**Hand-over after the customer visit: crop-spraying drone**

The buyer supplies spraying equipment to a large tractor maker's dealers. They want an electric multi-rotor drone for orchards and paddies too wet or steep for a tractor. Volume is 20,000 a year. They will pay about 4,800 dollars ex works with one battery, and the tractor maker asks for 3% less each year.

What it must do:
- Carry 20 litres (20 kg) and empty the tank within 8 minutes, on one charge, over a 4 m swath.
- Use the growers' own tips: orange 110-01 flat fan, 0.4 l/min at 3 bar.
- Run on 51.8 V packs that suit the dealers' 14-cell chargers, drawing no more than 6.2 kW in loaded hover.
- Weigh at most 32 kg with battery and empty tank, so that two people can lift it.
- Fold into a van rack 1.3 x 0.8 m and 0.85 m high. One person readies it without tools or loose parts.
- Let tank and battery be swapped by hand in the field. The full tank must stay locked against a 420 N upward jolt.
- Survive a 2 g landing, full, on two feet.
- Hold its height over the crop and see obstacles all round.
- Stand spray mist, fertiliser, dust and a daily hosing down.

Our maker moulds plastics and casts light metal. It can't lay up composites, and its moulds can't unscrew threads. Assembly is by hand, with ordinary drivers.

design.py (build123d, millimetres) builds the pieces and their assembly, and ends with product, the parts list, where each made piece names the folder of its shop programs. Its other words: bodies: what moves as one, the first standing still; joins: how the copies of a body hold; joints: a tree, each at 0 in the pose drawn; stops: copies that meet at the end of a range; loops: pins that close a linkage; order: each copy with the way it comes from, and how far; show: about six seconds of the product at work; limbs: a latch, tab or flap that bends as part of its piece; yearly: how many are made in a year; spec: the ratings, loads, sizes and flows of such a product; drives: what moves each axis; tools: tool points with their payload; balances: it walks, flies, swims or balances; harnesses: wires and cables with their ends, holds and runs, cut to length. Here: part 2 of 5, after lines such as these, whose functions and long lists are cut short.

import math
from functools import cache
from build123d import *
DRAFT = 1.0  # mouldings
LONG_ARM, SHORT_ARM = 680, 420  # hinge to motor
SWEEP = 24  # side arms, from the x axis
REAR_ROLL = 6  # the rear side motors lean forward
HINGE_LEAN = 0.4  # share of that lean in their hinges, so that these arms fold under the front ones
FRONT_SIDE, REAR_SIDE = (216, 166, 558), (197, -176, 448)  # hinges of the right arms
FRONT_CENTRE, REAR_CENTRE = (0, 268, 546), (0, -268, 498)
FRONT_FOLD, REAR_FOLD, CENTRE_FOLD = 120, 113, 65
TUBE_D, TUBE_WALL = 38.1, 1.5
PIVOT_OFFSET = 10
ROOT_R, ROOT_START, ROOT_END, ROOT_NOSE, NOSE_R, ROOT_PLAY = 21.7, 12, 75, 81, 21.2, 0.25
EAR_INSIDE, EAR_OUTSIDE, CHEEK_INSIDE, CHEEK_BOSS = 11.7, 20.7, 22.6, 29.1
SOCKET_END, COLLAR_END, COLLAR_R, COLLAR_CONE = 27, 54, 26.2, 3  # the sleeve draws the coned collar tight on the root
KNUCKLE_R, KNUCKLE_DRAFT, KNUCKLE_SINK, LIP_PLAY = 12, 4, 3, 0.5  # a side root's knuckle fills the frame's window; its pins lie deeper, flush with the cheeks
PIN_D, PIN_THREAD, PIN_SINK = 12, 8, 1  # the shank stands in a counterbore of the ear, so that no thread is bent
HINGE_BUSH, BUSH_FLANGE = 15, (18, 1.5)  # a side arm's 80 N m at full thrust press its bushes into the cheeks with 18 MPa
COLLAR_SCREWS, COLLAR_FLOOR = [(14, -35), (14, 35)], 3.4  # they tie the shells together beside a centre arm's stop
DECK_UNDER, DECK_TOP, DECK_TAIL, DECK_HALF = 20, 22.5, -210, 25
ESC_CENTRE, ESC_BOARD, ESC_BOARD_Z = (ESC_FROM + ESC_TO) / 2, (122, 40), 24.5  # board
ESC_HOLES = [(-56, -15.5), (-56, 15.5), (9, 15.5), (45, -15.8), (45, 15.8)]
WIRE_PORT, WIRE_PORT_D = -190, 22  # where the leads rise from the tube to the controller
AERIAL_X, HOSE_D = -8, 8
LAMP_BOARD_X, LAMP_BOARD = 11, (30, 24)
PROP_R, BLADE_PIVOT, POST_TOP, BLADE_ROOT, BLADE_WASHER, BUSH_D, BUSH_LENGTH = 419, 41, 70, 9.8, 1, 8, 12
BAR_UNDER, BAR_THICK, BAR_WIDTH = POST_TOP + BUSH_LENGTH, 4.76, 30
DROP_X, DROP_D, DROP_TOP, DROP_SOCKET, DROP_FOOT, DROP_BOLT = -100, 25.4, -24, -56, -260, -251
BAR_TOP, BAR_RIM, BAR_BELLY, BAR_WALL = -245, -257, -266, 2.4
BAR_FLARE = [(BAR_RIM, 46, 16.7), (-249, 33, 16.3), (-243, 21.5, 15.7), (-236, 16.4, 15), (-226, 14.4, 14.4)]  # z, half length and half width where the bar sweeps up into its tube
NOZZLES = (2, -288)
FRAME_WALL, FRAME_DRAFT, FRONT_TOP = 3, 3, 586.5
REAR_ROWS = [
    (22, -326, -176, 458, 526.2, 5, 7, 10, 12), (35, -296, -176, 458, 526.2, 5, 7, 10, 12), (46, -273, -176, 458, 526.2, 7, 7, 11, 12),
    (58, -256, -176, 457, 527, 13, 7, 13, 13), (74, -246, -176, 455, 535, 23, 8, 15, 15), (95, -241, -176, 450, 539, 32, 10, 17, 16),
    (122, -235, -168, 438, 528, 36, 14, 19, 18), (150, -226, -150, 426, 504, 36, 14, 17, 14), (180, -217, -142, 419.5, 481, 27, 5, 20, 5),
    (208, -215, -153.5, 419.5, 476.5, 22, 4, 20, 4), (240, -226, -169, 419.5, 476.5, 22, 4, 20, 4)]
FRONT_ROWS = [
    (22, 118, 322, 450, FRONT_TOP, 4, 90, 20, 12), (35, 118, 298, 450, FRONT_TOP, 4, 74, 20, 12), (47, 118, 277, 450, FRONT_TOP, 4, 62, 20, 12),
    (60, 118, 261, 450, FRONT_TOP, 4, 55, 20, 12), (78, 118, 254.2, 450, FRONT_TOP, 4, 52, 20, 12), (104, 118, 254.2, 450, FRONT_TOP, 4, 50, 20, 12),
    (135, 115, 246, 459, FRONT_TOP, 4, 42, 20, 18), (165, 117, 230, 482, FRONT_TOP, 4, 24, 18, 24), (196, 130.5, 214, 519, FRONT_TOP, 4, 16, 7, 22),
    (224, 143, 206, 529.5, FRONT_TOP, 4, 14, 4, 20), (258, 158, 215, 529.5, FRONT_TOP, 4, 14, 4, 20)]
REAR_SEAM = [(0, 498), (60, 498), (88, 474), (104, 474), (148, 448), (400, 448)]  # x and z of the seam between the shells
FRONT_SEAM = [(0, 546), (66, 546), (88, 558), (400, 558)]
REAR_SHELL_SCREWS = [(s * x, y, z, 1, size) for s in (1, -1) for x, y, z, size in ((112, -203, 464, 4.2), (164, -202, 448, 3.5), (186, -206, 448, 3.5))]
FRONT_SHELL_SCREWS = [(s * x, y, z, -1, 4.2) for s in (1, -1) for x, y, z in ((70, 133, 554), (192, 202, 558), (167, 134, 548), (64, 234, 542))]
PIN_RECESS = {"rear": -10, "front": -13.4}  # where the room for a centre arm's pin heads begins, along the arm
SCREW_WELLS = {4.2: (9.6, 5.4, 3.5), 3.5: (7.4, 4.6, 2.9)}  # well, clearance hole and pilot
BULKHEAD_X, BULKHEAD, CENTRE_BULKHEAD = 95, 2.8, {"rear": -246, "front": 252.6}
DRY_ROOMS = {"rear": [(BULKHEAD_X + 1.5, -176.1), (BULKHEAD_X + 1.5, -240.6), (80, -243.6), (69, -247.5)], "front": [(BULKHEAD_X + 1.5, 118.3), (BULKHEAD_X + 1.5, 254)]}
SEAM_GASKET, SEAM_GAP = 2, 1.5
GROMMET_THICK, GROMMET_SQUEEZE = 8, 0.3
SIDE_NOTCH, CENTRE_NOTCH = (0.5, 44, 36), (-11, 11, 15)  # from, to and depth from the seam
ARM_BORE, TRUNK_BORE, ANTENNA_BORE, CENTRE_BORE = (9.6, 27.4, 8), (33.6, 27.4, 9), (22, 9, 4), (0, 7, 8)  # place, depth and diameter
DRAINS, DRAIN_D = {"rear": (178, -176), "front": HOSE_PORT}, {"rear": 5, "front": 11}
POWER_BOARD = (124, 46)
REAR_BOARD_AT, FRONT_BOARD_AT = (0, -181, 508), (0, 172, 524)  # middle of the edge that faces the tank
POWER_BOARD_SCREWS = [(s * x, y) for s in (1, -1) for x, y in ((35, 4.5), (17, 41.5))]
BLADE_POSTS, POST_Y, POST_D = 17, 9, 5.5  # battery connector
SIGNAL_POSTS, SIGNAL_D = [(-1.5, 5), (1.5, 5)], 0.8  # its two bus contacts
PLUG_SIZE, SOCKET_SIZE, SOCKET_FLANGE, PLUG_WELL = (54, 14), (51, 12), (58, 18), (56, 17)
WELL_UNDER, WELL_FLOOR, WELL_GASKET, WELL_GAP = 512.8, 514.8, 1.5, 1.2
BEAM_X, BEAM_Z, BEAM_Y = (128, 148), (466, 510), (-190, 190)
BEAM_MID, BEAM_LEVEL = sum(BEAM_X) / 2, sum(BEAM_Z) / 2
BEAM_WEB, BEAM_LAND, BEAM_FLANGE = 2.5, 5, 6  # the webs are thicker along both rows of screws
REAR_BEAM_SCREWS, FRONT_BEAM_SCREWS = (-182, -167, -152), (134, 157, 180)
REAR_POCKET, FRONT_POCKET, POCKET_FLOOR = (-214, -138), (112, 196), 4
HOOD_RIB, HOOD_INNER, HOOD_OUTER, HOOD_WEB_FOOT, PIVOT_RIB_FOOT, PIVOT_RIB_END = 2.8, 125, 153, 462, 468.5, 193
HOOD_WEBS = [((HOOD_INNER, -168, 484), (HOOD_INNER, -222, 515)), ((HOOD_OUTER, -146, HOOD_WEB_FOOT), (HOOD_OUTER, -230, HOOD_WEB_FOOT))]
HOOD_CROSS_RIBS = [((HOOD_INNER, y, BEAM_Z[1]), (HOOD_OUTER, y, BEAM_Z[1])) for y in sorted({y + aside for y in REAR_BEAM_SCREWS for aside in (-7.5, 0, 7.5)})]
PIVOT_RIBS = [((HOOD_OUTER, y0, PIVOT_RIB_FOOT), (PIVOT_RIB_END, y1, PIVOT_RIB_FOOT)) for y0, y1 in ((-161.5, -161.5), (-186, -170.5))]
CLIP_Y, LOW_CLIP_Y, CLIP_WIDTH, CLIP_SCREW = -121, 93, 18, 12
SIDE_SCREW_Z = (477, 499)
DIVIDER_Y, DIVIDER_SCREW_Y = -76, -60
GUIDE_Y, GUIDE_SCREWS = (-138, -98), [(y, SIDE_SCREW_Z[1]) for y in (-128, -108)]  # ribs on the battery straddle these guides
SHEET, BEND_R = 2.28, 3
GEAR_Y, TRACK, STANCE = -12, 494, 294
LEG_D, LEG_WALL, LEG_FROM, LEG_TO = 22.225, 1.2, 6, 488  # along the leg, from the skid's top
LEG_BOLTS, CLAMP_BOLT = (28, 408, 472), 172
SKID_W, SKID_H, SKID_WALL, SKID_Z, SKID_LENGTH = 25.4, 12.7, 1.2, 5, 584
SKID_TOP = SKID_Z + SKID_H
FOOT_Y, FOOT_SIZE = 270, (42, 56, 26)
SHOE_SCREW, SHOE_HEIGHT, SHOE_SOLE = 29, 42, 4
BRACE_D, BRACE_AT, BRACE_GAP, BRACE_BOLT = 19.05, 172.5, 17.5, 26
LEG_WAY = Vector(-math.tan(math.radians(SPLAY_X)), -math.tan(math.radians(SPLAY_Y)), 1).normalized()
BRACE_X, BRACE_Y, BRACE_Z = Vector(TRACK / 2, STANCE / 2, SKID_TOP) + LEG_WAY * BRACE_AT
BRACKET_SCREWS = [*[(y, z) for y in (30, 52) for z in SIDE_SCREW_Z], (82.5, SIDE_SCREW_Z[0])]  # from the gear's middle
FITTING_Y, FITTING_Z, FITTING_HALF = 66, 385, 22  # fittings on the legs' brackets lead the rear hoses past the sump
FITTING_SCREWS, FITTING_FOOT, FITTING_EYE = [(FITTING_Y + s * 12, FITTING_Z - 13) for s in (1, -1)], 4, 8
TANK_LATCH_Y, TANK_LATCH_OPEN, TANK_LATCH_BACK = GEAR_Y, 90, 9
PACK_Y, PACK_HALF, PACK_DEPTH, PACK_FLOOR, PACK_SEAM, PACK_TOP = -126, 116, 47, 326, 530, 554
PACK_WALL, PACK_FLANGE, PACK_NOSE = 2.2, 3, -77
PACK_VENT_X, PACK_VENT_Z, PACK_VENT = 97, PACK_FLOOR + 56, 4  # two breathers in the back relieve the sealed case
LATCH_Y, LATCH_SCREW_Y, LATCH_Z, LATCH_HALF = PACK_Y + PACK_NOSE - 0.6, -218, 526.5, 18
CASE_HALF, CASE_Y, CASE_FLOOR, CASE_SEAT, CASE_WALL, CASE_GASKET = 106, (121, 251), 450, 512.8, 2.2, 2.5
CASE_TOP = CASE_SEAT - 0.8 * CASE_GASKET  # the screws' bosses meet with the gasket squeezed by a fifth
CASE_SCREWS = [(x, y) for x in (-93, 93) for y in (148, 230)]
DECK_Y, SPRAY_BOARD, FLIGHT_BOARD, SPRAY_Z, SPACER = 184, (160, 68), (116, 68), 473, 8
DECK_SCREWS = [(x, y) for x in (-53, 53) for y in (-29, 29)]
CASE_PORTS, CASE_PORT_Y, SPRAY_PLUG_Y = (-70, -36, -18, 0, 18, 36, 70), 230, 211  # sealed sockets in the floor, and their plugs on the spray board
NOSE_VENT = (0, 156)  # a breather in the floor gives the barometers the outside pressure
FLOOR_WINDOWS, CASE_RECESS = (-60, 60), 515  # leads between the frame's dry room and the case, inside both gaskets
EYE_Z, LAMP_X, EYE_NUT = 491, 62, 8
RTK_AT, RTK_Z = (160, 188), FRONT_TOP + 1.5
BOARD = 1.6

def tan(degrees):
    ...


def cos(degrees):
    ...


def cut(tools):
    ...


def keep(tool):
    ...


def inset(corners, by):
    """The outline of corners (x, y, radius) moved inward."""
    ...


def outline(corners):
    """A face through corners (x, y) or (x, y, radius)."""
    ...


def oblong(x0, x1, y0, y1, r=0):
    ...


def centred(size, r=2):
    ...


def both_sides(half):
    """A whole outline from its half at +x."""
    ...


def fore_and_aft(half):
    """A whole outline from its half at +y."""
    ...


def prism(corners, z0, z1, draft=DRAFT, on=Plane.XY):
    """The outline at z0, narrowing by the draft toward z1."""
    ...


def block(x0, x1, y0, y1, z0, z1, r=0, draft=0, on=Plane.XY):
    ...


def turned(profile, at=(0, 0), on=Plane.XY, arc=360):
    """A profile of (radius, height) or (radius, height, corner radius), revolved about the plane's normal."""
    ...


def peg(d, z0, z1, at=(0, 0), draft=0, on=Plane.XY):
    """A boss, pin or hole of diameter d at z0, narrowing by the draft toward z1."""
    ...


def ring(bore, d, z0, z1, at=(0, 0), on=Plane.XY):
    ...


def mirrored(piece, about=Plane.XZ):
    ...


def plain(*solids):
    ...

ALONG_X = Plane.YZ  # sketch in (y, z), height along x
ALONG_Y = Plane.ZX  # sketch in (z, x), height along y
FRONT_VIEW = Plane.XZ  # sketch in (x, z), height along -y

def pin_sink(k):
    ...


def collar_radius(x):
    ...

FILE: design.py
# ---------------------------------------------------------------- spray bar


def make_drop_tube():
    with BuildPart() as tube:
        add(ring(DROP_D - 2, DROP_D, DROP_FOOT, DROP_TOP))
        cut(peg(4.2, -20, 20, (0, DROP_BOLT), on=FRONT_VIEW))
    return tube.part


VALVE_Y, VALVE_BODY, VALVE_TOP, VALVE_ARM, VALVE_PORT, ELBOW_Z = 29, 9, 20, 17, 3, 6.3  # the valve hangs beside the drop tube
BAR_SOCKET = 15.6  # under the screw's head and the valve's lug


def bar_flare(rows, wall=0.0):
    return Solid.make_loft([Wire.make_ellipse(long - 2 * wall + 0.01, wide - wall, Plane((DROP_X, 0, z))) for z, long, wide in rows], ruled=wall > 0)


def spray_bar_moulding():
    outer, inner = NOZZLES
    plan, (_, long, wide) = oblong(inner - 13, outer + 13, -12.5, 12.5, 12), BAR_FLARE[0]
    belly = prism([(inner + 18, BAR_RIM), (inner + 60, BAR_RIM - 4, 200), (DROP_X, BAR_BELLY, 900), (outer - 40, BAR_BELLY + 1, 40), (outer - 18, BAR_RIM)], -30, 30, 0, FRONT_VIEW)
    with BuildPart() as bar:
        add(prism(plan, BAR_RIM, BAR_TOP - 1, 3))
        fillet(bar.edges().group_by(Axis.Z)[-1], 8)
        add([bar_flare(BAR_FLARE), *(peg(22, BAR_RIM, BAR_TOP, (x, 0), 3) for x in NOZZLES)])  # round seats for the elbows
        add(belly & plain(prism(plan, BAR_RIM, BAR_BELLY - 1, 5), bar_flare([BAR_FLARE[0], (BAR_BELLY - 1, long - 2, wide - 0.9)])))
        with BuildPart(mode=Mode.SUBTRACT) as room:
            add(prism(inset(plan, BAR_WALL), BAR_BELLY - 1, BAR_TOP - 3.4, 0.6))
            fillet(room.edges().group_by(Axis.Z)[-1], 6.5)
            add([peg(18.6, BAR_TOP - 3, BAR_BELLY, (x, 0), -0.6) for x in NOZZLES])
            add(bar_flare([(BAR_BELLY - 1, long - 1, wide), (BAR_TOP - 4, long - 14, wide - 0.6), (BAR_TOP + 2, long - 23.5, wide - 1.3)], BAR_WALL))
            cut([block(x - 0.8, x + 0.8, -14, 14, BAR_RIM, BAR_TOP, draft=-0.6) for x in (inner + 30, inner + 80, inner + 130, outer - 30)])
            cut(peg(DROP_D + 5.2, DROP_FOOT - BAR_WALL, BAR_TOP + 3, (DROP_X, 0), -0.6))
        cut([peg(10.2, BAR_TOP - 3, BAR_TOP, (x, 0)) for x in NOZZLES])
        cut(peg(DROP_D + 0.1, DROP_FOOT, BAR_FLARE[-1][0], (DROP_X, 0), -0.55))
        cut([block(DROP_X - 4.2, DROP_X + 4.2, *sorted((s * BAR_SOCKET, s * 30)), DROP_BOLT - 4.1, BAR_FLARE[-1][0], draft=-0.6) for s in (1, -1)])  # flats for screw and valve
        cut(peg(DROP_D - 5, DROP_FOOT, DROP_FOOT - BAR_WALL, (DROP_X, 0), -3))  # drain
    return bar.part


def make_spray_bar():
    with BuildPart() as bar:
        add(spray_bar_moulding())
        cut(peg(4.2, -30, 30, (DROP_X, DROP_BOLT), on=FRONT_VIEW))
    return bar.part


def make_nozzle_body():
    return plain(turned([(2.5, 4), (5, 4), (5, -3), (9, -3), (9, -13), (8, -13), (8, -26), (2.5, -26)]))


def make_nozzle_elbow():
    with BuildPart() as elbow:
        add([turned([(0, 0), (9, 0), (9, 10.5, 3), (0, 10.5)]), peg(7, 0, 16, (0, ELBOW_Z), on=ALONG_X)])
        cut([peg(10, 0, 4.4), peg(4, 0, 8.5), peg(3.5, 0, 16, (0, ELBOW_Z), on=ALONG_X)])
    return elbow.part


def make_nozzle_tip():
    with BuildPart() as tip:
        add(turned([(2, -26), (7.5, -26), (7.5, -29), (5, -29), (5, -35, 2), (0.4, -35), (0.4, -31), (2, -30)]))
        cut(prism([(-1.2, -35.1), (1.2, -35.1), (0, -33)], -6, 6, 0, ALONG_X))
    return tip.part


def make_nozzle_cap():
    with BuildPart() as cap:
        add(turned([(5.1, -14), (13.5, -14), (13.5, -27), (10.5, -32), (5.1, -32)]))
        add(block(-17.5, 17.5, -2.5, 2.5, -15, -27, 2, 4))
        with PolarLocations(13.2, 6, 30):
            add(peg(3, -15, -26))
        cut(peg(16.1, -29, -13))
    return cap.part


def make_spray_valve():
    """About its own axis, level with the bar's top; its lug points to -y."""
    bolt = DROP_BOLT - BAR_TOP
    with BuildPart() as valve:
        add([block(-14, 14, -9, 9, -12, VALVE_BODY, 6), peg(9, VALVE_BODY, VALVE_TOP)])
        add([turned([(0, -34), (8, -34, 2), (8, -10), (0, -10)], (x, 0)) for x in (-8.5, 8.5)])  # a coil for each nozzle
        add([peg(7, -VALVE_ARM, VALVE_ARM, (0, VALVE_PORT), on=ALONG_X), peg(7.6, 0, VALVE_Y - BAR_SOCKET, (0, bolt), on=FRONT_VIEW)])
        cut([peg(4.5, 0, VALVE_TOP), peg(3.5, -VALVE_ARM, VALVE_ARM, (0, VALVE_PORT), on=ALONG_X), peg(4, 3, 20, (0, bolt), on=FRONT_VIEW)])
    return valve.part


def make_aerial():
    return plain(turned([(0, -96), (4.5, -96, 3), (5.5, -22), (7, -16), (7, 0), (4, 0), (4, 9), (0, 9)]))


# ---------------------------------------------------------------- end frames


def arm_frame(hinge, heading):
    return Pos(*hinge) * Rot(0, 0, heading)


def left(point):
    return (-point[0], *point[1:])


# hinge, heading, turn of the fold joint about the tube, length, roll of the pod, spin (1: anticlockwise from above), fold
ARMS = [
    (FRONT_CENTRE, 90, 90, SHORT_ARM, 0, 1, CENTRE_FOLD),
    (left(FRONT_SIDE), 180 - SWEEP, 180, LONG_ARM, 0, -1, FRONT_FOLD),
    (left(REAR_SIDE), 180 + SWEEP, 0, LONG_ARM, REAR_ROLL, 1, REAR_FOLD),
    (REAR_CENTRE, -90, 90, SHORT_ARM, 0, -1, CENTRE_FOLD),
    (REAR_SIDE, -SWEEP, 180, LONG_ARM, -REAR_ROLL, -1, REAR_FOLD),
    (FRONT_SIDE, SWEEP, 0, LONG_ARM, 0, 1, FRONT_FOLD)]
ARM = [arm_frame(a[0], a[1]) for a in ARMS]
JOINT = [frame * Rot(a[2] + HINGE_LEAN * a[4], 0, 0) for frame, a in zip(ARM, ARMS)]
TUBE = [frame * Rot(a[4], 0, 0) for frame, a in zip(ARM, ARMS)]
POD = [frame * Pos(a[3], 0, 0) for frame, a in zip(TUBE, ARMS)]
SPIN = [a[5] for a in ARMS]
CENTRE_ARMS, SPRAY_ARMS, AERIAL_ARMS = (0, 3), (1, 2, 4, 5), (1, 5)
# rows, seam, centre arm, side arms, screws
FRAMES = {"rear": (REAR_ROWS, REAR_SEAM, 3, (2, 4), REAR_SHELL_SCREWS), "front": (FRONT_ROWS, FRONT_SEAM, 0, (1, 5), FRONT_SHELL_SCREWS)}
CARRYING_SHELLS = (("rear", 1), ("front", -1))  # these take the beams and the power boards
BOARD_PLACE = {"rear": Pos(*REAR_BOARD_AT) * Rot(180, 0, 0), "front": Pos(*FRONT_BOARD_AT)}


def spot(frame, *point):
    return tuple((frame * Pos(*point)).position)


def way(frame, *direction):
    return tuple((frame * Pos(*direction)).position - frame.position)


def seam_height(seam, x):
    (x0, z0), (x1, z1) = next(pair for pair in zip(seam, seam[1:]) if abs(x) <= pair[1][0])
    return z0 + (z1 - z0) * (abs(x) - x0) / (x1 - x0)


def beyond_seam(end, side, near=0.0, far=None):
    """All that lies above (1) or below (-1) a frame's seam, or the layer between two heights from it."""
    seam = FRAMES[end][1]
    line = lambda high: [(x, z + side * high) for x, z in (*map(left, seam[:0:-1]), *seam[1:])]
    back = line(far)[::-1] if far else [(s * seam[-1][0], seam[0][1] + side * 300) for s in (1, -1)]
    return prism(line(near) + back, -500, 500, 0, FRONT_VIEW)


def shell_section(row, side, wall):
    """The poles of half a section across x: drafted flanks, which run on past the seam, round corners and a flat crown."""
    x, y0, y1, crown, r0, r1, mid = row
    sides = []
    for y, way, r in ((y0, 1, r0), (y1, -1, r1)):
        flank = lambda z: Vector(x, y + way * side * (z - mid) * tan(FRAME_DRAFT), z)
        start, corner = flank(crown - side * min(r, 0.85 * abs(crown - mid))), flank(crown)
        stop = corner + Vector(0, way * r, 0)
        sides.append([flank(mid - side * (16 + wall)), start, start + (corner - start) * 0.55, stop + (corner - stop) * 0.55, stop])
    a, b = sides[0], sides[1][::-1]
    return [a[:2], a[1:], [a[4], b[0]], b[:4], b[3:], [b[4], a[0]]]


def fair_slopes(rows):
    """How fast each size changes with x at each row; it is level wherever it turns back, so that the skin has no waves."""
    rates = [[(q - p) / (b[0] - a[0]) for p, q in zip(a, b)] for a, b in zip(rows, rows[1:])]
    return [[2 * u * v / (u + v) if u * v > 0 else 0 for u, v in zip(before, after)] for before, after in zip(rates[:1] + rates, rates + rates[-1:])]


def frame_loft(end, side, wall):
    half, seam = FRAMES[end][:2]
    whole, rows = [*map(left, half[::-1]), *half], []
    for (x, y0, y1, z0, z1, *radii), slopes in zip(whole, fair_slopes(whole)):
        thick = [wall * math.hypot(1, slope) for slope in slopes]
        crown, corners = (z1 - thick[4], radii[:2]) if side > 0 else (z0 + thick[3], radii[2:])
        rows.append((x, y0 + thick[1], y1 - thick[2], crown, *(r - 0.7 * wall for r in corners), seam_height(seam, x)))
    stations = list(zip(rows, fair_slopes(rows)))
    faces = [Face(Wire([Edge.make_bezier(*poles) for poles in shell_section(row, side, wall)])) for row in (rows[0], rows[-1])]
    for a, b in zip(stations, stations[1:]):
        third = (b[0][0] - a[0][0]) / 3
        nets = [shell_section([size + slope * run for size, slope in zip(*station)], side, wall) for station, run in ((a, 0), (a, third), (b, -third), (b, 0))]
        faces += [Face.make_bezier_surface(list(strip)) for strip in zip(*nets)]
    return Solid(Shell(faces))


def beam_pad(s, wall=0.0):
    """The rear frame's hood over a beam's end; its back slopes into the shoulder."""
    (back, front), top, x = REAR_POCKET, BEAM_Z[1] + POCKET_FLOOR + 3 - wall, BEAM_MID
    plans = ((oblong(x - 15, x + 20, back - 6, front, 4), 440 - wall), (oblong(x - 14, x + 16, back - 2, front - 4, 4), top))
    with BuildPart() as pad:
        loft([Plane.XY.offset(z) * outline(inset(plan, wall)) for plan, z in plans], ruled=True)
        split(bisect_by=Plane((0, BEAM_Y[0] + 0.5 * wall, top), z_dir=(0, 1, -1)))
        if not wall:
            fillet(pad.edges().group_by(Axis.Z)[-1].sort_by(Axis.Y)[1:], 3)
    return pad.part if s > 0 else pad.part.mirror(Plane.YZ)


def socket_face(k, side, wall=0.0):
    """What lies beyond the face from which an arm leaves its frame."""
    return ARM[k] * block(SOCKET_END + 20 * tan(FRAME_DRAFT) - wall, 120, -70, 70, -side * 20, side * 110, draft=-FRAME_DRAFT)

@cache
def frame_body(end, side, wall=0.0):
    """The outside of a shell, or with a wall the room in it."""
    centre, sides = FRAMES[end][2:4]
    with BuildPart() as body:
        add(frame_loft(end, side, wall))
        cut([socket_face(k, side, wall) for k in (*sides, centre)])
        for s in (1, -1):
            x0, x1 = s * BEAM_MID - 15, s * BEAM_MID + 15
            if side < 0:  # a recess for the head of the centre arm's pin
                cut(ARM[centre] * prism(inset(oblong(PIN_RECESS[end], 60, *sorted((s * (CHEEK_BOSS - 1), s * 90)), 1), -wall), 1.5 * wall - COLLAR_FLOOR, -110, -0.6))
            if (end, side) == ("rear", 1):
                add(beam_pad(s, wall))
            if (end, side) == ("front", -1):
                add(prism(inset(oblong(x0, x1, *FRONT_POCKET, 5), wall), 560 + wall, BEAM_Z[0] - POCKET_FLOOR + wall, 0.6))
                cut(prism(inset(oblong(x0 + 1.2, x1 - 1.2, 100, BEAM_Y[1] - 2, 4), -wall), BEAM_Z[0] - POCKET_FLOOR + wall, 440, -FRAME_DRAFT))  # seat of the pump plate
            if (end, side) == ("front", 1):
                add(prism(inset(oblong(x0, x1, FRONT_POCKET[0], 140, 5), wall), 556 - wall, 570 - wall))
        if (end, side) == ("front", -1):  # the nose case fills this recess, flush with the haunches
            cut(block(-CASE_HALF - 0.6 - wall, CASE_HALF + 0.6 + wall, 100, 340, CASE_RECESS + wall, 440, draft=-0.6))
    return body.part


def folded_flank(k, off, along):
    """In a fold joint's plan, a point so far off the pivot on the folded root's inner flank."""
    return spot(Pos(0, -PIVOT_OFFSET) * Rot(0, 0, -ARMS[k][6]), along, -off)[:2]


def hanging_rib(start, end):
    """A rib above the line of its foot."""
    run = Vector(end) - Vector(start)
    foot = Plane(start, x_dir=run, z_dir=run.cross(Vector(0, 0, 1)).cross(run))
    return block(0, run.length, -HOOD_RIB / 2, HOOD_RIB / 2, 0, 70, draft=-0.65, on=foot)


def hood_ribs(feet):
    """Ribs of the rear upper shell, on both its sides."""
    return [hanging_rib(*ends) for foot in feet for ends in (foot, map(left, foot))]


def root_way(k, side):
    """What an arm's root sweeps as it folds."""
    half = ARM[k] * block(-60, 65, -70, 70, -side, side * 50, draft=KNUCKLE_DRAFT)
    with BuildPart() as swept:
        add(JOINT[k] * peg(2 * (ROOT_R + ROOT_PLAY), ROOT_START - 3, 70, (0.06 - ROOT_PLAY, 0), on=ALONG_X))  # the coated root meets only its stop
        if k not in CENTRE_ARMS:
            up, lip = side * cos(ARMS[k][2]), KNUCKLE_R + LIP_PLAY + 4 * tan(KNUCKLE_DRAFT)
            add(JOINT[k] * prism([folded_flank(k, lip, 0), folded_flank(k, lip, 50), (70, -50), (70, 1.9), (-7, 1.9)], -4 * up, CHEEK_INSIDE * up, KNUCKLE_DRAFT))
        elif side < 0:
            rest = ROOT_R + 0.06 - PIVOT_OFFSET
            add(JOINT[k] * (prism([(-11.6, 0), folded_flank(k, rest, 0), folded_flank(k, rest, 40), (70, -50), (70, 0)], -30, 30, 0)
                            & prism(fore_and_aft([(0, CHEEK_INSIDE + 0.2), (-50, CHEEK_INSIDE - 0.33)]), -50, 70, 0, ALONG_X)))
        keep(half)
        if side > 0 and k in FRAMES["rear"][3]:
            cut(hood_ribs(PIVOT_RIBS))  # they pass over the knuckle
    return swept.part


def half_collar(k, side):
    """The tongue that the sleeve closes over."""
    y0, y1 = (-30, 30) if k in CENTRE_ARMS else sorted((0.6 * cos(ARMS[k][2]), 30 * cos(ARMS[k][2])))
    with BuildPart() as collar:
        add(peg(2 * collar_radius(SOCKET_END - 2), SOCKET_END - 2, COLLAR_END + 1, draft=COLLAR_CONE, on=ALONG_X))
        keep(block(0, COLLAR_END, y0, y1, -side, side * 30, draft=DRAFT))
    return ARM[k] * collar.part


def beam_port(end, s):
    x0, x1 = s * BEAM_MID - 10.5, s * BEAM_MID + 10.5
    if end == "rear":
        return block(x0, x1, REAR_POCKET[1] - 11, REAR_POCKET[1] + 4, BEAM_Z[1], 430, draft=-0.6)
    return prism(oblong(BEAM_Z[0] - 0.3, BEAM_Z[1] + 0.5, x0, x1), FRONT_POCKET[0] + 7, FRONT_POCKET[0] - 40, -DRAFT, ALONG_Y)


def plug_well():
    """The battery's plug stands in it; it drains into the battery's bay, and the socket's gasket seals its floor."""
    (wide, deep), place = PLUG_WELL, Pos(0, REAR_BOARD_AT[1] - POST_Y)
    return place * plain(prism(centred(PLUG_WELL), WELL_FLOOR, 535, -DRAFT), block(-wide / 8, wide / 8, 0, deep, WELL_FLOOR, 535, draft=-DRAFT),
                         block(-41, 41, -3, 7, LATCH_Z - 1.6, 535, 4, -DRAFT), prism(inset(centred(SOCKET_SIZE), -0.3), WELL_UNDER, WELL_FLOOR, -DRAFT))


def seam_tabs(end):
    """Ribs of a lower shell that reach up inside the upper one and take the shear of the side arms' lift"""
    (rows, seam), out, tabs = FRAMES[end][:2], 1 if end == "front" else -1, []
    room, upper = Pos(0, -0.1 * out) * frame_body(end, 1, FRAME_WALL), beyond_seam(end, 1)
    for x, *walls in (row[:3] for row in rows[6:8]):
        y, z = walls[out > 0], seam_height(seam, x)
        for s in (1, -1):
            tab = block(s * (x + 4) - 1.2, s * (x + 4) + 1.2, *sorted((y - out * 12, y + out * 3)), z + 4, z - 110, draft=-0.6)
            tabs.append(tab - ((tab & upper) - room))
    return tabs


def floor_windows():
    return [block(x - 14, x + 14, 150, 166, CASE_RECESS + FRAME_WALL, 510, 5, -FRAME_DRAFT) for x in FLOOR_WINDOWS]


def case_rim(by=0.0):
    return inset(oblong(-CASE_HALF, CASE_HALF, *CASE_Y, 4), by)


def grommet_places(end):
    """In the seam, at the right, left and centre bulkheads; y leads into the shell that carries the board."""
    out, y, (_, seam, *_) = 1 if end == "front" else -1, BOARD_PLACE[end].position.Y, FRAMES[end]
    sides = [Plane((s * BULKHEAD_X, y, seam_height(seam, BULKHEAD_X)), x_dir=(0, out, 0), z_dir=(-1, 0, 0)) for s in (1, -1)]
    return [plane.location for plane in (*sides, Plane((0, CENTRE_BULKHEAD[end], seam[0][1]), x_dir=(1, 0, 0), z_dir=(0, out, 0)))]


def notch(size, squeeze=0.0):
    x0, x1, deep = size[0] - squeeze, size[1] + squeeze, size[2] + squeeze
    return [(x0, 0), (x1, 0), (x1 - deep * tan(5), deep, 3), (x0 + deep * tan(5), deep, 3)]


GROMMET_CUTS = {"rear": (SIDE_NOTCH, ARM_BORE, TRUNK_BORE), "front": (SIDE_NOTCH, ARM_BORE, TRUNK_BORE, ANTENNA_BORE), "centre": (CENTRE_NOTCH, CENTRE_BORE)}


def grommet(size, *bores):
    """A knife slit from each bore to the edge lets the leads in; sealant closes it and fills the gaps between them."""
    half = GROMMET_THICK / 2
    with BuildPart() as seal:
        add(prism(notch(size, GROMMET_SQUEEZE), -half, half, 0))
        cut([peg(d, -half, half, at) for *at, d in bores])
    return seal.part


def make_rear_grommet():
    return grommet(*GROMMET_CUTS["rear"])


def make_front_grommet():
    return grommet(*GROMMET_CUTS["front"])


def make_centre_grommet():
    return grommet(*GROMMET_CUTS["centre"])


def gasket_track(end):
    plan = both_sides(DRY_ROOMS[end])
    return prism(plan, 400, 600, 0) - prism(inset(plan, FRAME_WALL), 400, 600, 0)


def gasket_rebate(end, side):
    plan, deepest = both_sides(DRY_ROOMS[end]), seam_height(FRAMES[end][1], BULKHEAD_X) + side * 2
    track = prism(inset(plan, -1.5), deepest, deepest - side * 30, -4) - prism(inset(plan, FRAME_WALL + 1.5), 400, 600, 0)
    return plain(track & beyond_seam(end, side, -1, SEAM_GAP))


def frame_gasket(end, side):
    bite = (SEAM_GASKET - SEAM_GAP) / 2
    return plain(gasket_track(end) & beyond_seam(end, side, -bite, SEAM_GAP + bite))


def make_rear_gasket():
    return frame_gasket("rear", -1)


def make_front_gasket():
    return frame_gasket("front", 1)


def shell_fittings(end, side):
    """What stands inside a shell, what stands on its outside, its through holes and its pilot holes."""
    seam, centre, sides, screws = FRAMES[end][1:]
    far = seam[0][1] + side * 110
    inside, outside, holes, pilots = [], [], [], []
    for x, y, z, entry, size in screws:
        well, clearance, pilot = SCREW_WELLS[size]
        inside.append(peg(well + 3.8 if entry == side else 2.3 * size, z, far, (x, y), -0.6))
        if entry == side:
            holes += [peg(well, z + side * 3.5, far, (x, y), -0.55), peg(clearance, z, z + side * 3.5, (x, y))]
        else:
            pilots.append(peg(pilot, z, z + side * 45, (x, y), 0.55))
    for k in sides:
        up, pivot, lip = side * cos(ARMS[k][2]), (0, -PIVOT_OFFSET), KNUCKLE_R + LIP_PLAY
        plan = [folded_flank(k, off, along) for off, along in ((lip - 3, 5), (lip + 1.6, 5), (lip + 1.6, 40), (lip - 3, 40))]
        inside.append(ARM[k] * Rot(ARMS[k][2], 0, 0) * prism(plan, 0, up * 60, -0.6))  # this lip closes the window behind the knuckle
        inside.append(JOINT[k] * peg(24, up * (CHEEK_INSIDE + 0.3), up * 50, pivot, -3.5))
        holes += [JOINT[k] * peg(d, up * (z - KNUCKLE_SINK), up * 45, pivot, -3) for d, z in ((19, CHEEK_BOSS), (HINGE_BUSH - 1.2, CHEEK_INSIDE))]
    wall, level = BULKHEAD / 2, seam_height(seam, BULKHEAD_X)
    inside += [block(s * BULKHEAD_X - wall, s * BULKHEAD_X + wall, -300, 300, level, far, draft=-0.55) for s in (1, -1)]
    inside.append(block(-80, 80, CENTRE_BULKHEAD[end] - wall, CENTRE_BULKHEAD[end] + wall, seam[0][1] - side * 20, far, draft=-0.55) & beyond_seam(end, side))
    if side > 0:
        inside += [ARM[centre] * peg(11, 0, 40, at, -0.6) for at in COLLAR_SCREWS]
        pilots += [ARM[centre] * peg(5.6, 0, 40, at, 0.6) for at in COLLAR_SCREWS]
    if side < 0:
        cheek = [(-10.4, 0, 8), (9.8, 0, 8), (10.4, -50), (-11, -50)]
        inside += [ARM[centre] * prism(cheek, s * 22, s * 30, 0, FRONT_VIEW) for s in (1, -1)]
        holes += [ARM[centre] * peg(5.8, -COLLAR_FLOOR, 0, at) for at in COLLAR_SCREWS]
        holes += [ARM[centre] * block(-6.6, 8.8, *sorted((s * (CHEEK_BOSS - 0.9), s * 70)), -1.3, -COLLAR_FLOOR, draft=-DRAFT) for s in (1, -1)]  # way for the pins' heads
        holes += [ARM[centre] * block(-8.5, 7.4, *sorted((s * 25.4, s * 32)), -21, -50, 1.5, -DRAFT) for s in (1, -1)]  # the cheeks are thick only round their bushes
    rib_foot = {("rear", 1): 520, ("rear", -1): 463, ("front", 1): 568, ("front", -1): 522}[end, side]
    inside += [block(x - 0.9, x + 0.9, *sorted((0, CENTRE_BULKHEAD[end])), rib_foot, far, draft=-0.6) for x in (-43, 43)]
    if side < 0:
        inside += seam_tabs(end)
    if (end, side) in CARRYING_SHELLS:
        board = [spot(BOARD_PLACE[end], *at) for at in POWER_BOARD_SCREWS]
        inside += [peg(6.6, at[2], far, at, -0.6) for at in board]
        pilots += [peg(2.4, at[2], at[2] + side * 20, at, 0.55) for at in board]
        face, along = (BEAM_Z[1], REAR_BEAM_SCREWS) if end == "rear" else (BEAM_Z[0], FRONT_BEAM_SCREWS)
        for s in (1, -1):
            inside += [peg(14, face, far, (s * BEAM_MID, y), -DRAFT) for y in along]
            holes += [peg(5.4, face, face + side * POCKET_FLOOR, (s * BEAM_MID, y)) for y in along]
            holes += [peg(10.4, face + side * POCKET_FLOOR, far, (s * BEAM_MID, y), -DRAFT) for y in along]
    if (end, side) == ("rear", 1):
        inside += hood_ribs(HOOD_WEBS + HOOD_CROSS_RIBS + PIVOT_RIBS)
        outside.append(block(-LATCH_HALF, LATCH_HALF, LATCH_SCREW_Y - 5, LATCH_Y, LATCH_Z, LATCH_Z - 2, draft=-FRAME_DRAFT))
        inside += [peg(7, 514, far, (x, LATCH_SCREW_Y), -DRAFT) for x in (-6, 6)]
        inside.append(Pos(0, REAR_BOARD_AT[1] - POST_Y + 2) * prism(centred((PLUG_WELL[0] + 5, PLUG_WELL[1] + 9), 3), WELL_UNDER, far, -DRAFT))
        holes += [plug_well(), *(peg(2.4, LATCH_Z + 1, 516, (x, LATCH_SCREW_Y), 0.55) for x in (-6, 6))]
    if (end, side) == ("rear", -1):
        inside += [block(s * BEAM_MID - 8, s * BEAM_MID + 6, BEAM_Y[0] + 0.5, BEAM_Y[0] + 3.5, BEAM_Z[0], far, draft=-0.6) for s in (1, -1)]
    if (end, side) == ("front", 1):
        for at in (RTK_AT, left(RTK_AT)):
            outside.append(turned([(0, 576), (26.2, 576), (26, RTK_Z), (23.9, RTK_Z), (23.8, RTK_Z + 3), (22, RTK_Z + 3), (21.9, RTK_Z - 0.8), (0, RTK_Z - 0.8)], at))
            holes.append(peg(14, RTK_Z, FRONT_TOP - FRAME_WALL - 1, at, 5))
    if (end, side) == ("front", -1):
        rim = block(-CASE_HALF - 1.5, CASE_HALF + 1.5, *CASE_Y, CASE_SEAT, CASE_RECESS + 1, draft=-DRAFT) - prism(case_rim(3.4), CASE_SEAT - 0.8, 531)
        outside += [rim, *(peg(9, CASE_SEAT, 520, at, -DRAFT) for at in CASE_SCREWS)]
        inside += [peg(8, 527, far, at, -0.6) for at in CASE_SCREWS]
        holes += [*floor_windows(), *(peg(2.9, CASE_SEAT - 0.8, 524.5, at, 0.55) for at in CASE_SCREWS)]
    return inside, outside, holes, pilots


def shell_moulding(end, side):
    centre, sides = FRAMES[end][2:4]
    inside, outside, holes, pilots = shell_fittings(end, side)
    with BuildPart() as fittings:
        add(inside)
        cut(pilots)
        if (end, side) in CARRYING_SHELLS:
            cut([at * prism(notch(size), -5, 5, 0) for at, size in zip(grommet_places(end), (SIDE_NOTCH, SIDE_NOTCH, CENTRE_NOTCH))])
    with BuildPart() as shell:
        add(frame_body(end, side))
        add([*outside, *(half_collar(k, side) for k in (*sides, centre) if k != centre or side > 0)])
        cut(beyond_seam(end, -side) - fittings.part)
        cut(frame_body(end, side, FRAME_WALL) - fittings.part)
        cut([root_way(k, side) for k in (*sides, centre)])
        add([at * peg(22, CHEEK_INSIDE, CHEEK_BOSS - 1, draft=-3.5) for k, at in pivots(end, side) if k in sides])
        cut([*holes, *(ARM[centre] * peg(6, -1, 9, at) for at in COLLAR_SCREWS if side > 0)])
        cut([beam_port(end, s) for s in (1, -1)] if (end, side) in CARRYING_SHELLS else gasket_rebate(end, side))
    return shell.part


def pivots(end, side):
    """The arms that are hinged in a shell, each with its pivot, z outward."""
    centre, sides = FRAMES[end][2:4]
    ways = [(k, side * cos(ARMS[k][2])) for k in sides] + [(centre, s) for s in (1, -1) if side < 0]
    return [(k, JOINT[k] * Pos(0, -PIVOT_OFFSET) * Rot(90 - 90 * s, 0, 0) * Pos(0, 0, -pin_sink(k))) for k, s in ways]


def drains(end, side):
    """Under the lowest places of a frame, z outward."""
    sump = min(row[3] for row in FRAMES[end][0])
    return [Pos(*at, sump) * Rot(180, 0, 0) for at in (DRAINS[end], left(DRAINS[end])) if side < 0]


def frame_shell(end, side):
    with BuildPart() as shell:
        add(shell_moulding(end, side))
        cut([at * peg(HINGE_BUSH, CHEEK_INSIDE - 1, CHEEK_BOSS + 0.3) for _, at in pivots(end, side)] + [at * peg(DRAIN_D[end], 1, -10) for at in drains(end, side)])
    return shell.part


def make_rear_upper_shell():
    return frame_shell("rear", 1)


def make_rear_lower_shell():
    return frame_shell("rear", -1)


def make_front_upper_shell():
    return frame_shell("front", 1)


def make_front_lower_shell():
    return frame_shell("front", -1)


# ---------------------------------------------------------------- beams, guides and clips

BEAM_OUTLINE = oblong(*BEAM_Z, *BEAM_X, 1.5)
# height, wall and corner radius along a web
BEAM_SIDE = [(BEAM_Z[0] + BEAM_FLANGE, BEAM_LAND, 2), (BEAM_LEVEL - 8, BEAM_LAND, 0), (BEAM_LEVEL - 5.5, BEAM_WEB, 2),
             (BEAM_LEVEL + 5.5, BEAM_WEB, 2), (BEAM_LEVEL + 8, BEAM_LAND, 0), (BEAM_Z[1] - BEAM_FLANGE, BEAM_LAND, 2)]
BEAM_BORE = [*[(z, BEAM_X[0] + wall, r) for z, wall, r in BEAM_SIDE], *[(z, BEAM_X[1] - wall, r) for z, wall, r in reversed(BEAM_SIDE)]]
# mouth, direction, thread and wall of each tapped hole in the right beam
BEAM_HOLES = [
    *[((BEAM_MID, y, BEAM_Z[1]), (0, 0, -1), 5, BEAM_FLANGE) for y in REAR_BEAM_SCREWS],
    *[((BEAM_MID, y, BEAM_Z[0]), (0, 0, 1), 5, BEAM_FLANGE) for y in (TANK_LATCH_Y, *FRONT_BEAM_SCREWS)],
    *[((BEAM_X[1], y, z), (-1, 0, 0), 4, BEAM_LAND) for z in SIDE_SCREW_Z for y in (CLIP_Y - CLIP_SCREW, LOW_CLIP_Y + CLIP_SCREW)],
    *[((BEAM_X[1], GEAR_Y + s * y, z), (-1, 0, 0), 4, BEAM_LAND) for y, z in BRACKET_SCREWS for s in (1, -1)],
    *[((BEAM_X[0], DIVIDER_SCREW_Y, z), (1, 0, 0), 4, BEAM_LAND) for z in SIDE_SCREW_Z],
    *[((BEAM_X[0], *at), (1, 0, 0), 4, BEAM_LAND) for at in GUIDE_SCREWS]]


def make_right_beam():
    with BuildPart() as beam:
        add(prism(BEAM_OUTLINE, *BEAM_Y, 0, ALONG_Y))
        cut(prism(BEAM_BORE, *BEAM_Y, 0, ALONG_Y))
        cut([peg(size, 0, wall + 1, on=Plane(mouth, z_dir=along)) for mouth, along, size, wall in BEAM_HOLES])
    return beam.part


def make_left_beam():
    return mirrored(make_right_beam(), Plane.YZ)


DIVIDER_FLANGE, DIVIDER_HALF = 24, 20


def make_cross_beam():
    x, y, tip = BEAM_X[0], DIVIDER_Y, DIVIDER_Y + DIVIDER_FLANGE
    with BuildPart() as beam:
        add(prism(both_sides([(x, y, BEND_R + SHEET), (x, tip), (x - SHEET, tip), (x - SHEET, y + SHEET, BEND_R)]), BEAM_LEVEL - DIVIDER_HALF, BEAM_LEVEL + DIVIDER_HALF, 0))
        cut([peg(4.5, -x, x, (DIVIDER_SCREW_Y, z), on=ALONG_X) for z in SIDE_SCREW_Z])
    return beam.part


def make_battery_guide():
    """Its back lies on z = 0; y is up, from the beam's middle."""
    half, top, high = (GUIDE_Y[1] - GUIDE_Y[0]) / 2, PACK_SEAM - PACK_FLANGE - BEAM_LEVEL, BEAM_X[0] - PACK_HALF - 0.3
    with BuildPart() as guide:
        plan = both_sides([(half, -20, 4), (half, top - 16, 4), (half - 4, top - 2, 4)])
        add([prism(plan, 0, high, 0.6), block(-8.5, 8.5, top - 3, top, 0, high, draft=0.6)])  # the battery lies on this pad, clear of its screws' heads
        cut(prism(inset(plan, 2.4), high, 3))
        cut(prism([(top - 10, high), (top + 1, high - 2.2), (top + 1, high)], -half, half, 0, ALONG_X))  # lead-in
        cut([peg(4.5, 0, 3, (y - sum(GUIDE_Y) / 2, z - BEAM_LEVEL)) for y, z in GUIDE_SCREWS])
    return guide.part


def stowed(k, y):
    """Where a folded right arm passes y, in x and z from the middle of the beam's outer face."""
    folded = JOINT[k] * Pos(0, -PIVOT_OFFSET) * Rot(0, 0, -ARMS[k][6]) * Pos(0, PIVOT_OFFSET)
    return spot(CLIP_FOOT.inverse() * folded, (y - folded.position.Y) / way(folded, 1, 0, 0)[1], 0, 0)[::2]


CLIP_BARB, JAW_ROOT, JAW_OPEN = 1.3, (20, 8), 2.9  # the free jaw holds about 28 N; a folded arm pulls with 7 N on a slope of 10 degrees
CLIP_FOOT = Pos(BEAM_X[1], 0, BEAM_LEVEL)
HIGH_CLIP, LOW_CLIP = stowed(5, CLIP_Y - CLIP_WIDTH), stowed(4, LOW_CLIP_Y)


def bolt_groove(side):  # in a low clip, for the tip of the leg's top bolt
    out, _, level = spot(CLIP_FOOT.inverse() * leg_frame(1, 1), 40 - BRACKET_CHEEK, 0, LEG_BOLTS[2])
    return block(-2, out + 5, level - 4, level + 4, 0, -side * 2.6, 1, draft=5, on=FRONT_VIEW)


def clip_moulding(centre, side):
    """Drawn in x and z, from its web toward that side in y."""
    (x, z), r = centre, TUBE_D / 2
    up = math.copysign(1, z)
    web = [(1, -up * 20), (14, -up * 20), (x + 4, z - up * 42), (x + 4, z - up * 21), (x - 21, z + up * 2), (x - 25, z + up * 14)]
    web += [(15, z + 5, 2), (8, z + 13, 4), (-15, z + 13, 2), (-15, z + 7, 2), (1, z - 1, 8)] if up > 0 else [(1, -20)]  # a high clip has a horn for the thumb
    wide = -side * CLIP_WIDTH
    with BuildPart() as clip:
        add(prism(web, 0, -side * 4.4, on=FRONT_VIEW))
        add(block(0, 4.3, -21, 21, 0, wide, draft=0.55, on=FRONT_VIEW))
        add(peg(TUBE_D + 8.6, 0, wide, centre, 0.6, FRONT_VIEW))
        add([prism([(x, z + s * (r - 1)), (x + 19, z + s * (r + 1)), (x + 18, z + s * (r + 6)), (x, z + s * (r + 3.6))], 0, wide, 0.6, FRONT_VIEW) for s in (1, -1)])
        cut(peg(TUBE_D, 0, wide, centre, -2.4, FRONT_VIEW))
        mouth = [(0, r - 0.02), (4.5, r - 0.05), (9.5, r - CLIP_BARB), (11, r - CLIP_BARB), (30, r + 5), (30, -r - 5), (9, 0.02 - r), (0, 0.02 - r)]
        cut(prism([(x + dx, z + up * dz) for dx, dz in mouth], 0, wide, -2.4, FRONT_VIEW))
        if up < 0:
            cut(bolt_groove(side))
    return clip.part


def arm_clip(centre, side):
    with BuildPart() as clip:
        add(clip_moulding(centre, side))
        cut([peg(4.5, -1, 6, (side * CLIP_SCREW, z - BEAM_LEVEL), on=ALONG_X) for z in SIDE_SCREW_Z])
    return clip.part


def make_right_high_clip():
    return arm_clip(HIGH_CLIP, -1)


def make_left_high_clip():
    return arm_clip(HIGH_CLIP, 1)


def make_right_low_clip():
    return arm_clip(LOW_CLIP, 1)


def make_left_low_clip():
    return arm_clip(LOW_CLIP, -1)


# ---------------------------------------------------------------- nose case and antennas

EYES = [(x, 16.4) for x in (-LAMP_X, 0, LAMP_X)]  # x and diameter of the holes for lamps and camera
EYE_WALL = CASE_WALL + 0.9  # their pad leans with the case's wall, so that the nuts bear all round
EYE_FACE = CASE_Y[1] - (CASE_TOP - EYE_Z) * tan(DRAFT) - CASE_WALL + EYE_WALL


def eye_slide():
    side = [(EYE_FACE + (z - EYE_Z) * tan(DRAFT) + out, z) for out, z in ((0, EYE_Z - 17), (0, CASE_TOP), (40, CASE_TOP), (40, EYE_Z - 17))]
    return plain(prism(side, -84, 84, 0, ALONG_X), *(peg(d, -1 - EYE_FACE, 4.2 - EYE_FACE, (x, EYE_Z), DRAFT, FRONT_VIEW) for x, d in EYES))


def case_body(wall=0.0):
    """Its belly carries on the section of the frame's haunches."""
    back, front = CASE_Y
    belly = [(back, CASE_TOP + 10), (back, CASE_FLOOR, 20), (front, CASE_FLOOR, 12), (front, CASE_TOP + 10)]
    return prism(case_rim(wall), CASE_TOP, CASE_FLOOR - 1) & prism(inset(belly, wall), -200, 200, 0, ALONG_X)


def make_nose_case():
    floor, posts = CASE_FLOOR + CASE_WALL, [(x, DECK_Y + y) for x, y in DECK_SCREWS]
    with BuildPart() as case:
        add(case_body())
        add(prism(both_sides([(82, CASE_TOP), (80, EYE_Z - 16)]), 2 - CASE_Y[1], -1 - EYE_FACE, 0, FRONT_VIEW))
        cut(case_body(CASE_WALL))
        add([peg(11.4, CASE_SEAT, floor - 0.5, at, -0.6) for at in CASE_SCREWS])
        add([peg(7.4, SPRAY_Z - BOARD, floor - 0.5, at, -0.6) for at in posts])
        cut([peg(7.4, CASE_SEAT - 3, CASE_FLOOR - 1, at, -0.6) for at in CASE_SCREWS])
        cut([peg(3.8, CASE_SEAT - 3, CASE_SEAT, at) for at in CASE_SCREWS])
        cut([*(peg(4, SPRAY_Z, SPRAY_Z - BOARD - 6, at) for at in posts), *(peg(3.4, SPRAY_Z, floor, at, 0.55) for at in posts)])
        cut([*(peg(8.2, CASE_FLOOR, floor, (x, CASE_PORT_Y)) for x in CASE_PORTS), peg(PACK_VENT, CASE_FLOOR, floor, NOSE_VENT)])
        cut(eye_slide())
    return case.part


def make_case_gasket():
    with BuildPart() as gasket:
        add(prism(case_rim(), 0, CASE_GASKET, 0))
        cut(prism(case_rim(3.4), 0, CASE_GASKET, 0))
    return gasket.part


def eye(d, length):
    """A camera or lamp that stands on z = 0 with an M16 x 1 stem."""
    return plain(turned([(0, -14), (8, -14), (8, 0), (d / 2, 0), (d / 2, length, 1.5), (d / 2 - 3, length), (d / 2 - 4, length - 1.5), (0, length - 0.5)]))


def make_camera():
    return eye(24, 9)


def make_headlamp():
    return eye(30, 12)


def make_eye_nut():
    return nut(16, 19, EYE_NUT)


def make_antenna_cap():
    return plain(turned([(24, 0), (26, 0), (25.6, 19, 2), (21, 23, 1.2), (14.5, 79, 3), (0, 79), (0, 77), (12.7, 77, 1.5), (19.1, 22, 1), (23.65, 18, 1.2)]))


def make_satellite_antenna():
    return plain(turned([(0, 0), (19, 0), (19, 10), (11, 10), (11, 62), (0, 62)]))


SOCKET_MOUTH, SOCKET_STEM = -3, 10


def make_case_socket():
    with BuildPart() as socket:
        add([peg(8, SOCKET_MOUTH, SOCKET_STEM), peg(12, SOCKET_MOUTH, 0)])
        cut(peg(6.2, SOCKET_MOUTH, SOCKET_MOUTH + 7.5))
    return socket.part


DAMPER_STUD, DAMPER_TAP = 6, 4


def make_board_damper():
    with BuildPart() as damper:
        add(turned([(0, -DAMPER_STUD), (1.5, -DAMPER_STUD), (1.5, 0), (3.7, 0), (3.7, 1), (3, 2.5), (3.7, 4), (3.7, SPACER), (0, SPACER)]))
        cut(peg(3, SPACER - DAMPER_TAP, SPACER))
    return damper.part


RADIO, RADIO_Y, RADIO_HIGH = (36, 28), -18, 6  # on the flight board
RADIO_PINS = [(2.54 * k, RADIO_Y + 11) for k in range(-2, 3)]


def make_radio_module():
    return plain(Pos(0, RADIO_Y) * prism(centred(RADIO), BOARD, BOARD + RADIO_HIGH, 0), *(peg(SIGNAL_D, -1, BOARD, at) for at in RADIO_PINS))


# ---------------------------------------------------------------- circuit boards, bare
# Each gets a conformal coat against spray once its parts are on


def bare_board(corners, screws=(), holes=()):
    with BuildPart() as board:
        add(prism(corners, 0, BOARD, 0))
        if screws or holes:
            cut([*(peg(3.2, 0, BOARD, at) for at in screws), *holes])
    return board.part


POWER_OUTLINE = both_sides([(POWER_BOARD[0] / 2, 0, 2), (POWER_BOARD[0] / 2, POWER_BOARD[1], 2), (10, POWER_BOARD[1], 2), (10, 24, 2)])
ESC_SUPPLY_X, ESC_PHASE_X = WIRE_PORT - ESC_CENTRE, ESC_BOARD[0] / 2 - 8


def connector_posts(z0, z1, play=0.0):
    return [*(peg(POST_D + play, z0, z1, (s * BLADE_POSTS, 0)) for s in (1, -1)), *(peg(SIGNAL_D + play, z0, z1, at) for at in SIGNAL_POSTS)]


def make_rear_power_board():
    return bare_board(POWER_OUTLINE, POWER_BOARD_SCREWS, [Pos(0, POST_Y) * Rot(0, 0, 180) * post for post in connector_posts(0, BOARD, 0.2)])


def make_front_power_board():
    return bare_board(POWER_OUTLINE, POWER_BOARD_SCREWS)


def make_speed_controller():
    wires = [(ESC_SUPPLY_X, y) for y in (-4.4, 4.4)] + [(ESC_PHASE_X, y) for y in (-7.2, 0, 7.2)]
    return bare_board(centred(ESC_BOARD, 3), ESC_HOLES, [peg(3, 0, BOARD, at) for at in wires])


def make_lamp_board():
    return bare_board(centred(LAMP_BOARD))


def make_flight_board():
    return bare_board(centred(FLIGHT_BOARD), DECK_SCREWS, [peg(SIGNAL_D + 0.2, 0, BOARD, at) for at in RADIO_PINS])


def make_spray_board():
    return bare_board(centred(SPRAY_BOARD), DECK_SCREWS)


THERMAL_PAD, THERMAL_PAD_X, PAD_THICK, PAD_SQUEEZED = (36, 22), ESC_CENTRE + 29, 2.5, ESC_BOARD_Z - DECK_TOP
BUNG_AT = [120 if k in CENTRE_ARMS else 70 for k in range(len(ARMS))]
BUNG_LENGTH, BUNG_BORE, BUNG_HOSE, BUNG_D = 10, 9, 11, TUBE_D - 2 * TUBE_WALL + 0.4


def make_thermal_pad():
    return plain(prism(centred(THERMAL_PAD), 0, PAD_THICK, 0))


def make_cable_bung():
    with BuildPart() as bung:
        add(ring(BUNG_BORE, BUNG_D, 0, BUNG_LENGTH))
        cut(peg(HOSE_D - 0.2, 0, BUNG_LENGTH, (BUNG_HOSE, 0)))
    return bung.part


def make_tube_bush():
    """Keeps hose and leads off the edge at a tube's outer end"""
    r = TUBE_D / 2 - TUBE_WALL
    return plain(turned([(r - 1, -6), (r - 0.2, -6), (r + 0.15, -4), (r + 0.15, 0), (TUBE_D / 2 - 0.2, 0), (TUBE_D / 2 - 0.2, 1.5), (r - 1, 1.5, 1)]))


CLIP_EYE = 1.5 + HOSE_D / 2

def make_hose_clip():
    return plain(block(-10, 10, -8, 8, 0, 1.5, 2), ring(HOSE_D - 0.1, HOSE_D + 2.6, -4, 4, (CLIP_EYE, 0), ALONG_Y))


def make_blade_bush():
    return plain(ring(5.2, BUSH_D, POST_TOP, BAR_UNDER))


def make_blade_washer():
    return plain(ring(BUSH_D + 0.2, 24, 0, BLADE_WASHER))


def make_hinge_bush():
    d, flange = BUSH_FLANGE
    return plain(ring(PIN_D, HINGE_BUSH + 0.04, 0, CHEEK_BOSS - CHEEK_INSIDE), ring(PIN_D, d, -flange, 0))


def make_retainer_washer():
    return plain(ring(5.3, 15, 0, 1.2))  # DIN 9021 M5


# ---------------------------------------------------------------- landing gear, about its own middle

GEAR = Pos(0, GEAR_Y, 0)
CORNERS = [(1, 1), (-1, -1), (1, -1), (-1, 1)]  # the first two share their pieces; the others take the mirrored ones


def leg_frame(sx, sy):
    """z up the leg, x along its bolts, y toward the aircraft's middle."""
    up = Vector(sx * LEG_WAY.X, sy * LEG_WAY.Y, LEG_WAY.Z)
    return Plane((sx * TRACK / 2, sy * STANCE / 2, SKID_TOP), x_dir=Vector(-sx, 0, 0).cross(up), z_dir=up).location


def make_leg():
    with BuildPart() as leg:
        add(ring(LEG_D - 2 * LEG_WALL, LEG_D, LEG_FROM, LEG_TO))
        cut([peg(5.1, -20, 20, (0, z), on=ALONG_X) for z in (*LEG_BOLTS, CLAMP_BOLT)])
    return leg.part


def make_leg_plug():
    r = LEG_D / 2 - LEG_WALL
    return plain(turned([(r - 2, -9), (r - 0.2, -9), (r + 0.15, -7), (r + 0.15, 0), (LEG_D / 2 - 0.3, 0), (LEG_D / 2 - 0.3, 2, 1), (0, 2), (0, 0), (r - 2, 0)]))


SKID_HOLES = [s * STANCE / 2 + d for s in (1, -1) for d in (-SHOE_SCREW, SHOE_SCREW)]


def make_skid():
    section = oblong(SKID_Z, SKID_TOP, -SKID_W / 2, SKID_W / 2)
    with BuildPart() as skid:
        add(prism(section, -SKID_LENGTH / 2, SKID_LENGTH / 2, 0, ALONG_Y))
        cut(prism(inset(section, SKID_WALL), -SKID_LENGTH / 2, SKID_LENGTH / 2, 0, ALONG_Y))
        cut([peg(4.2, 0, SKID_TOP, (0, y)) for y in SKID_HOLES])
        cut([peg(3.2, SKID_TOP - 3, SKID_TOP, (0, s * FOOT_Y)) for s in (1, -1)])
    return skid.part


FOOT_WELL = SKID_TOP + 4


def foot_pin():
    return turned([(0, SKID_TOP), (2.2, SKID_TOP), (2.3, FOOT_WELL), (4.5, FOOT_WELL), (5.2, 60), (0, 60)])


def make_foot():
    wide, long, high = FOOT_SIZE
    with BuildPart() as foot:
        add(prism(oblong(0, high, -wide / 2, wide / 2, 6), -long / 2, long / 2, 0, ALONG_Y))
        fillet(foot.edges().group_by(Axis.Y)[-1], 5)
        cut(prism(oblong(SKID_Z, SKID_TOP, -SKID_W / 2, SKID_W / 2), -long / 2, SKID_LENGTH / 2 - FOOT_Y, 0, ALONG_Y))
        cut(foot_pin())
    return foot.part


SHOE_D = LEG_D + 8
SOLE = leg_frame(1, 1).inverse() * Pos(TRACK / 2, STANCE / 2, SKID_TOP)  # the skid's top, seen from the leg


def shoe_moulding():
    with BuildPart() as shoe:
        add(block(-SHOE_SCREW - 8, SHOE_SCREW + 8, -13, 13, -12, 16, 6, DRAFT))
        keep(SOLE * peg(200, -20, SHOE_SOLE))
        add(peg(SHOE_D, SHOE_HEIGHT, -10, draft=-0.6))
        keep(SOLE * peg(200, 0, 100))
        cut([peg(LEG_D + 0.25, LEG_FROM, SHOE_HEIGHT, draft=-0.55), peg(LEG_D - 3, LEG_FROM, -10, draft=-DRAFT)])
    return shoe.part


def make_leg_shoe_a():
    with BuildPart() as shoe:
        add(shoe_moulding())
        cut([peg(5.1, -20, 20, (0, LEG_BOLTS[0]), on=ALONG_X), *(SOLE * peg(4.2, -1, 6, (0, s * SHOE_SCREW)) for s in (1, -1))])
    return shoe.part


def make_leg_shoe_b():
    return mirrored(make_leg_shoe_a(), Plane.YZ)


BRACKET_PLATE, BRACKET_CHEEK = 4, LEG_D / 2 + 4.3


def bracket_moulding():
    face, leg = BEAM_X[1], leg_frame(1, 1)
    seen = lambda across, along: spot(leg, across, 0, along)[1:]
    low, high, back, foot = LEG_BOLTS[1] - 14, LEG_TO + 6, FITTING_Y - FITTING_HALF + 2, FITTING_Z - 20
    with BuildPart() as bracket:
        for s in (1, -1):
            add(prism([seen(s * LEG_D / 2, low), seen(s * BRACKET_CHEEK, low), seen(s * BRACKET_CHEEK, high), seen(s * LEG_D / 2, high)], face + 1, face + 50, 0.55, ALONG_X))
        cut(leg * block(-40, 40, -60, -8, 300, 600))
        plate = [seen(BRACKET_CHEEK + 0.5, low - 1), seen(BRACKET_CHEEK + 0.5, high + 6), (22, BEAM_Z[1] - 3, 4), (22, BEAM_Z[0] - 8, 4),
                 (back, BEAM_Z[0] - 8, 4), (back, foot, 4), (FITTING_Y + FITTING_HALF + 2, foot, 4)]
        add(prism(plate, face, face + BRACKET_PLATE, on=ALONG_X))
        add(block(26, 92, BEAM_Z[0] - 4, BEAM_Z[0], face, face - 12, draft=0.55, on=ALONG_X))  # ledge under the beam
        cut([peg(4.5, face, face + BRACKET_PLATE, at, -DRAFT, ALONG_X) for at in BRACKET_SCREWS + FITTING_SCREWS])
    return bracket.part


def make_leg_bracket_a():
    with BuildPart() as bracket:
        add(bracket_moulding())
        cut([leg_frame(1, 1) * peg(5.1, -20, 20, (0, z), on=ALONG_X) for z in LEG_BOLTS[1:]])
    return bracket.part


def make_leg_bracket_b():
    return mirrored(make_leg_bracket_a())


def fitting_moulding():
    """About the hose's axis, which is y; the foot's back lies toward -x."""
    with BuildPart() as fitting:
        for end in (FITTING_HALF, -FITTING_HALF):
            add(peg(2 * FITTING_EYE - 0.6, 0, end, draft=0.6, on=FRONT_VIEW))
            add(block(-FITTING_EYE, FITTING_FOOT - FITTING_EYE, -19, 1, 0, end * 0.85, draft=0.55, on=FRONT_VIEW))
            cut(peg(HOSE_D - 0.2, 0, end, draft=-DRAFT, on=FRONT_VIEW))
    return fitting.part


def make_hose_fitting():
    with BuildPart() as fitting:
        add(fitting_moulding())
        cut([peg(4.5, -FITTING_EYE, 0, (y - FITTING_Y, z - FITTING_Z), on=ALONG_X) for y, z in FITTING_SCREWS])
    return fitting.part


BRACE_EYE = spot(leg_frame(1, 1).inverse(), BRACE_X - BRACE_BOLT, BRACE_Y, BRACE_Z)[1:]  # the brace's bolt, seen from the leg
CLAMP_JAW = BRACE_D / 2 + 4


def brace_clamp_moulding():
    with BuildPart() as clamp:
        for end in (BRACE_EYE[1] + 13, BRACE_EYE[1] - 19):
            add(peg(SHOE_D, BRACE_EYE[1], end, draft=0.8))
            add([block(*sorted((s * BRACE_D / 2, s * CLAMP_JAW)), 0, BRACE_BOLT + 10, BRACE_EYE[1], end, draft=0.6) for s in (1, -1)])
            cut(peg(LEG_D + 0.1, BRACE_EYE[1], end, draft=-0.8))
    return clamp.part
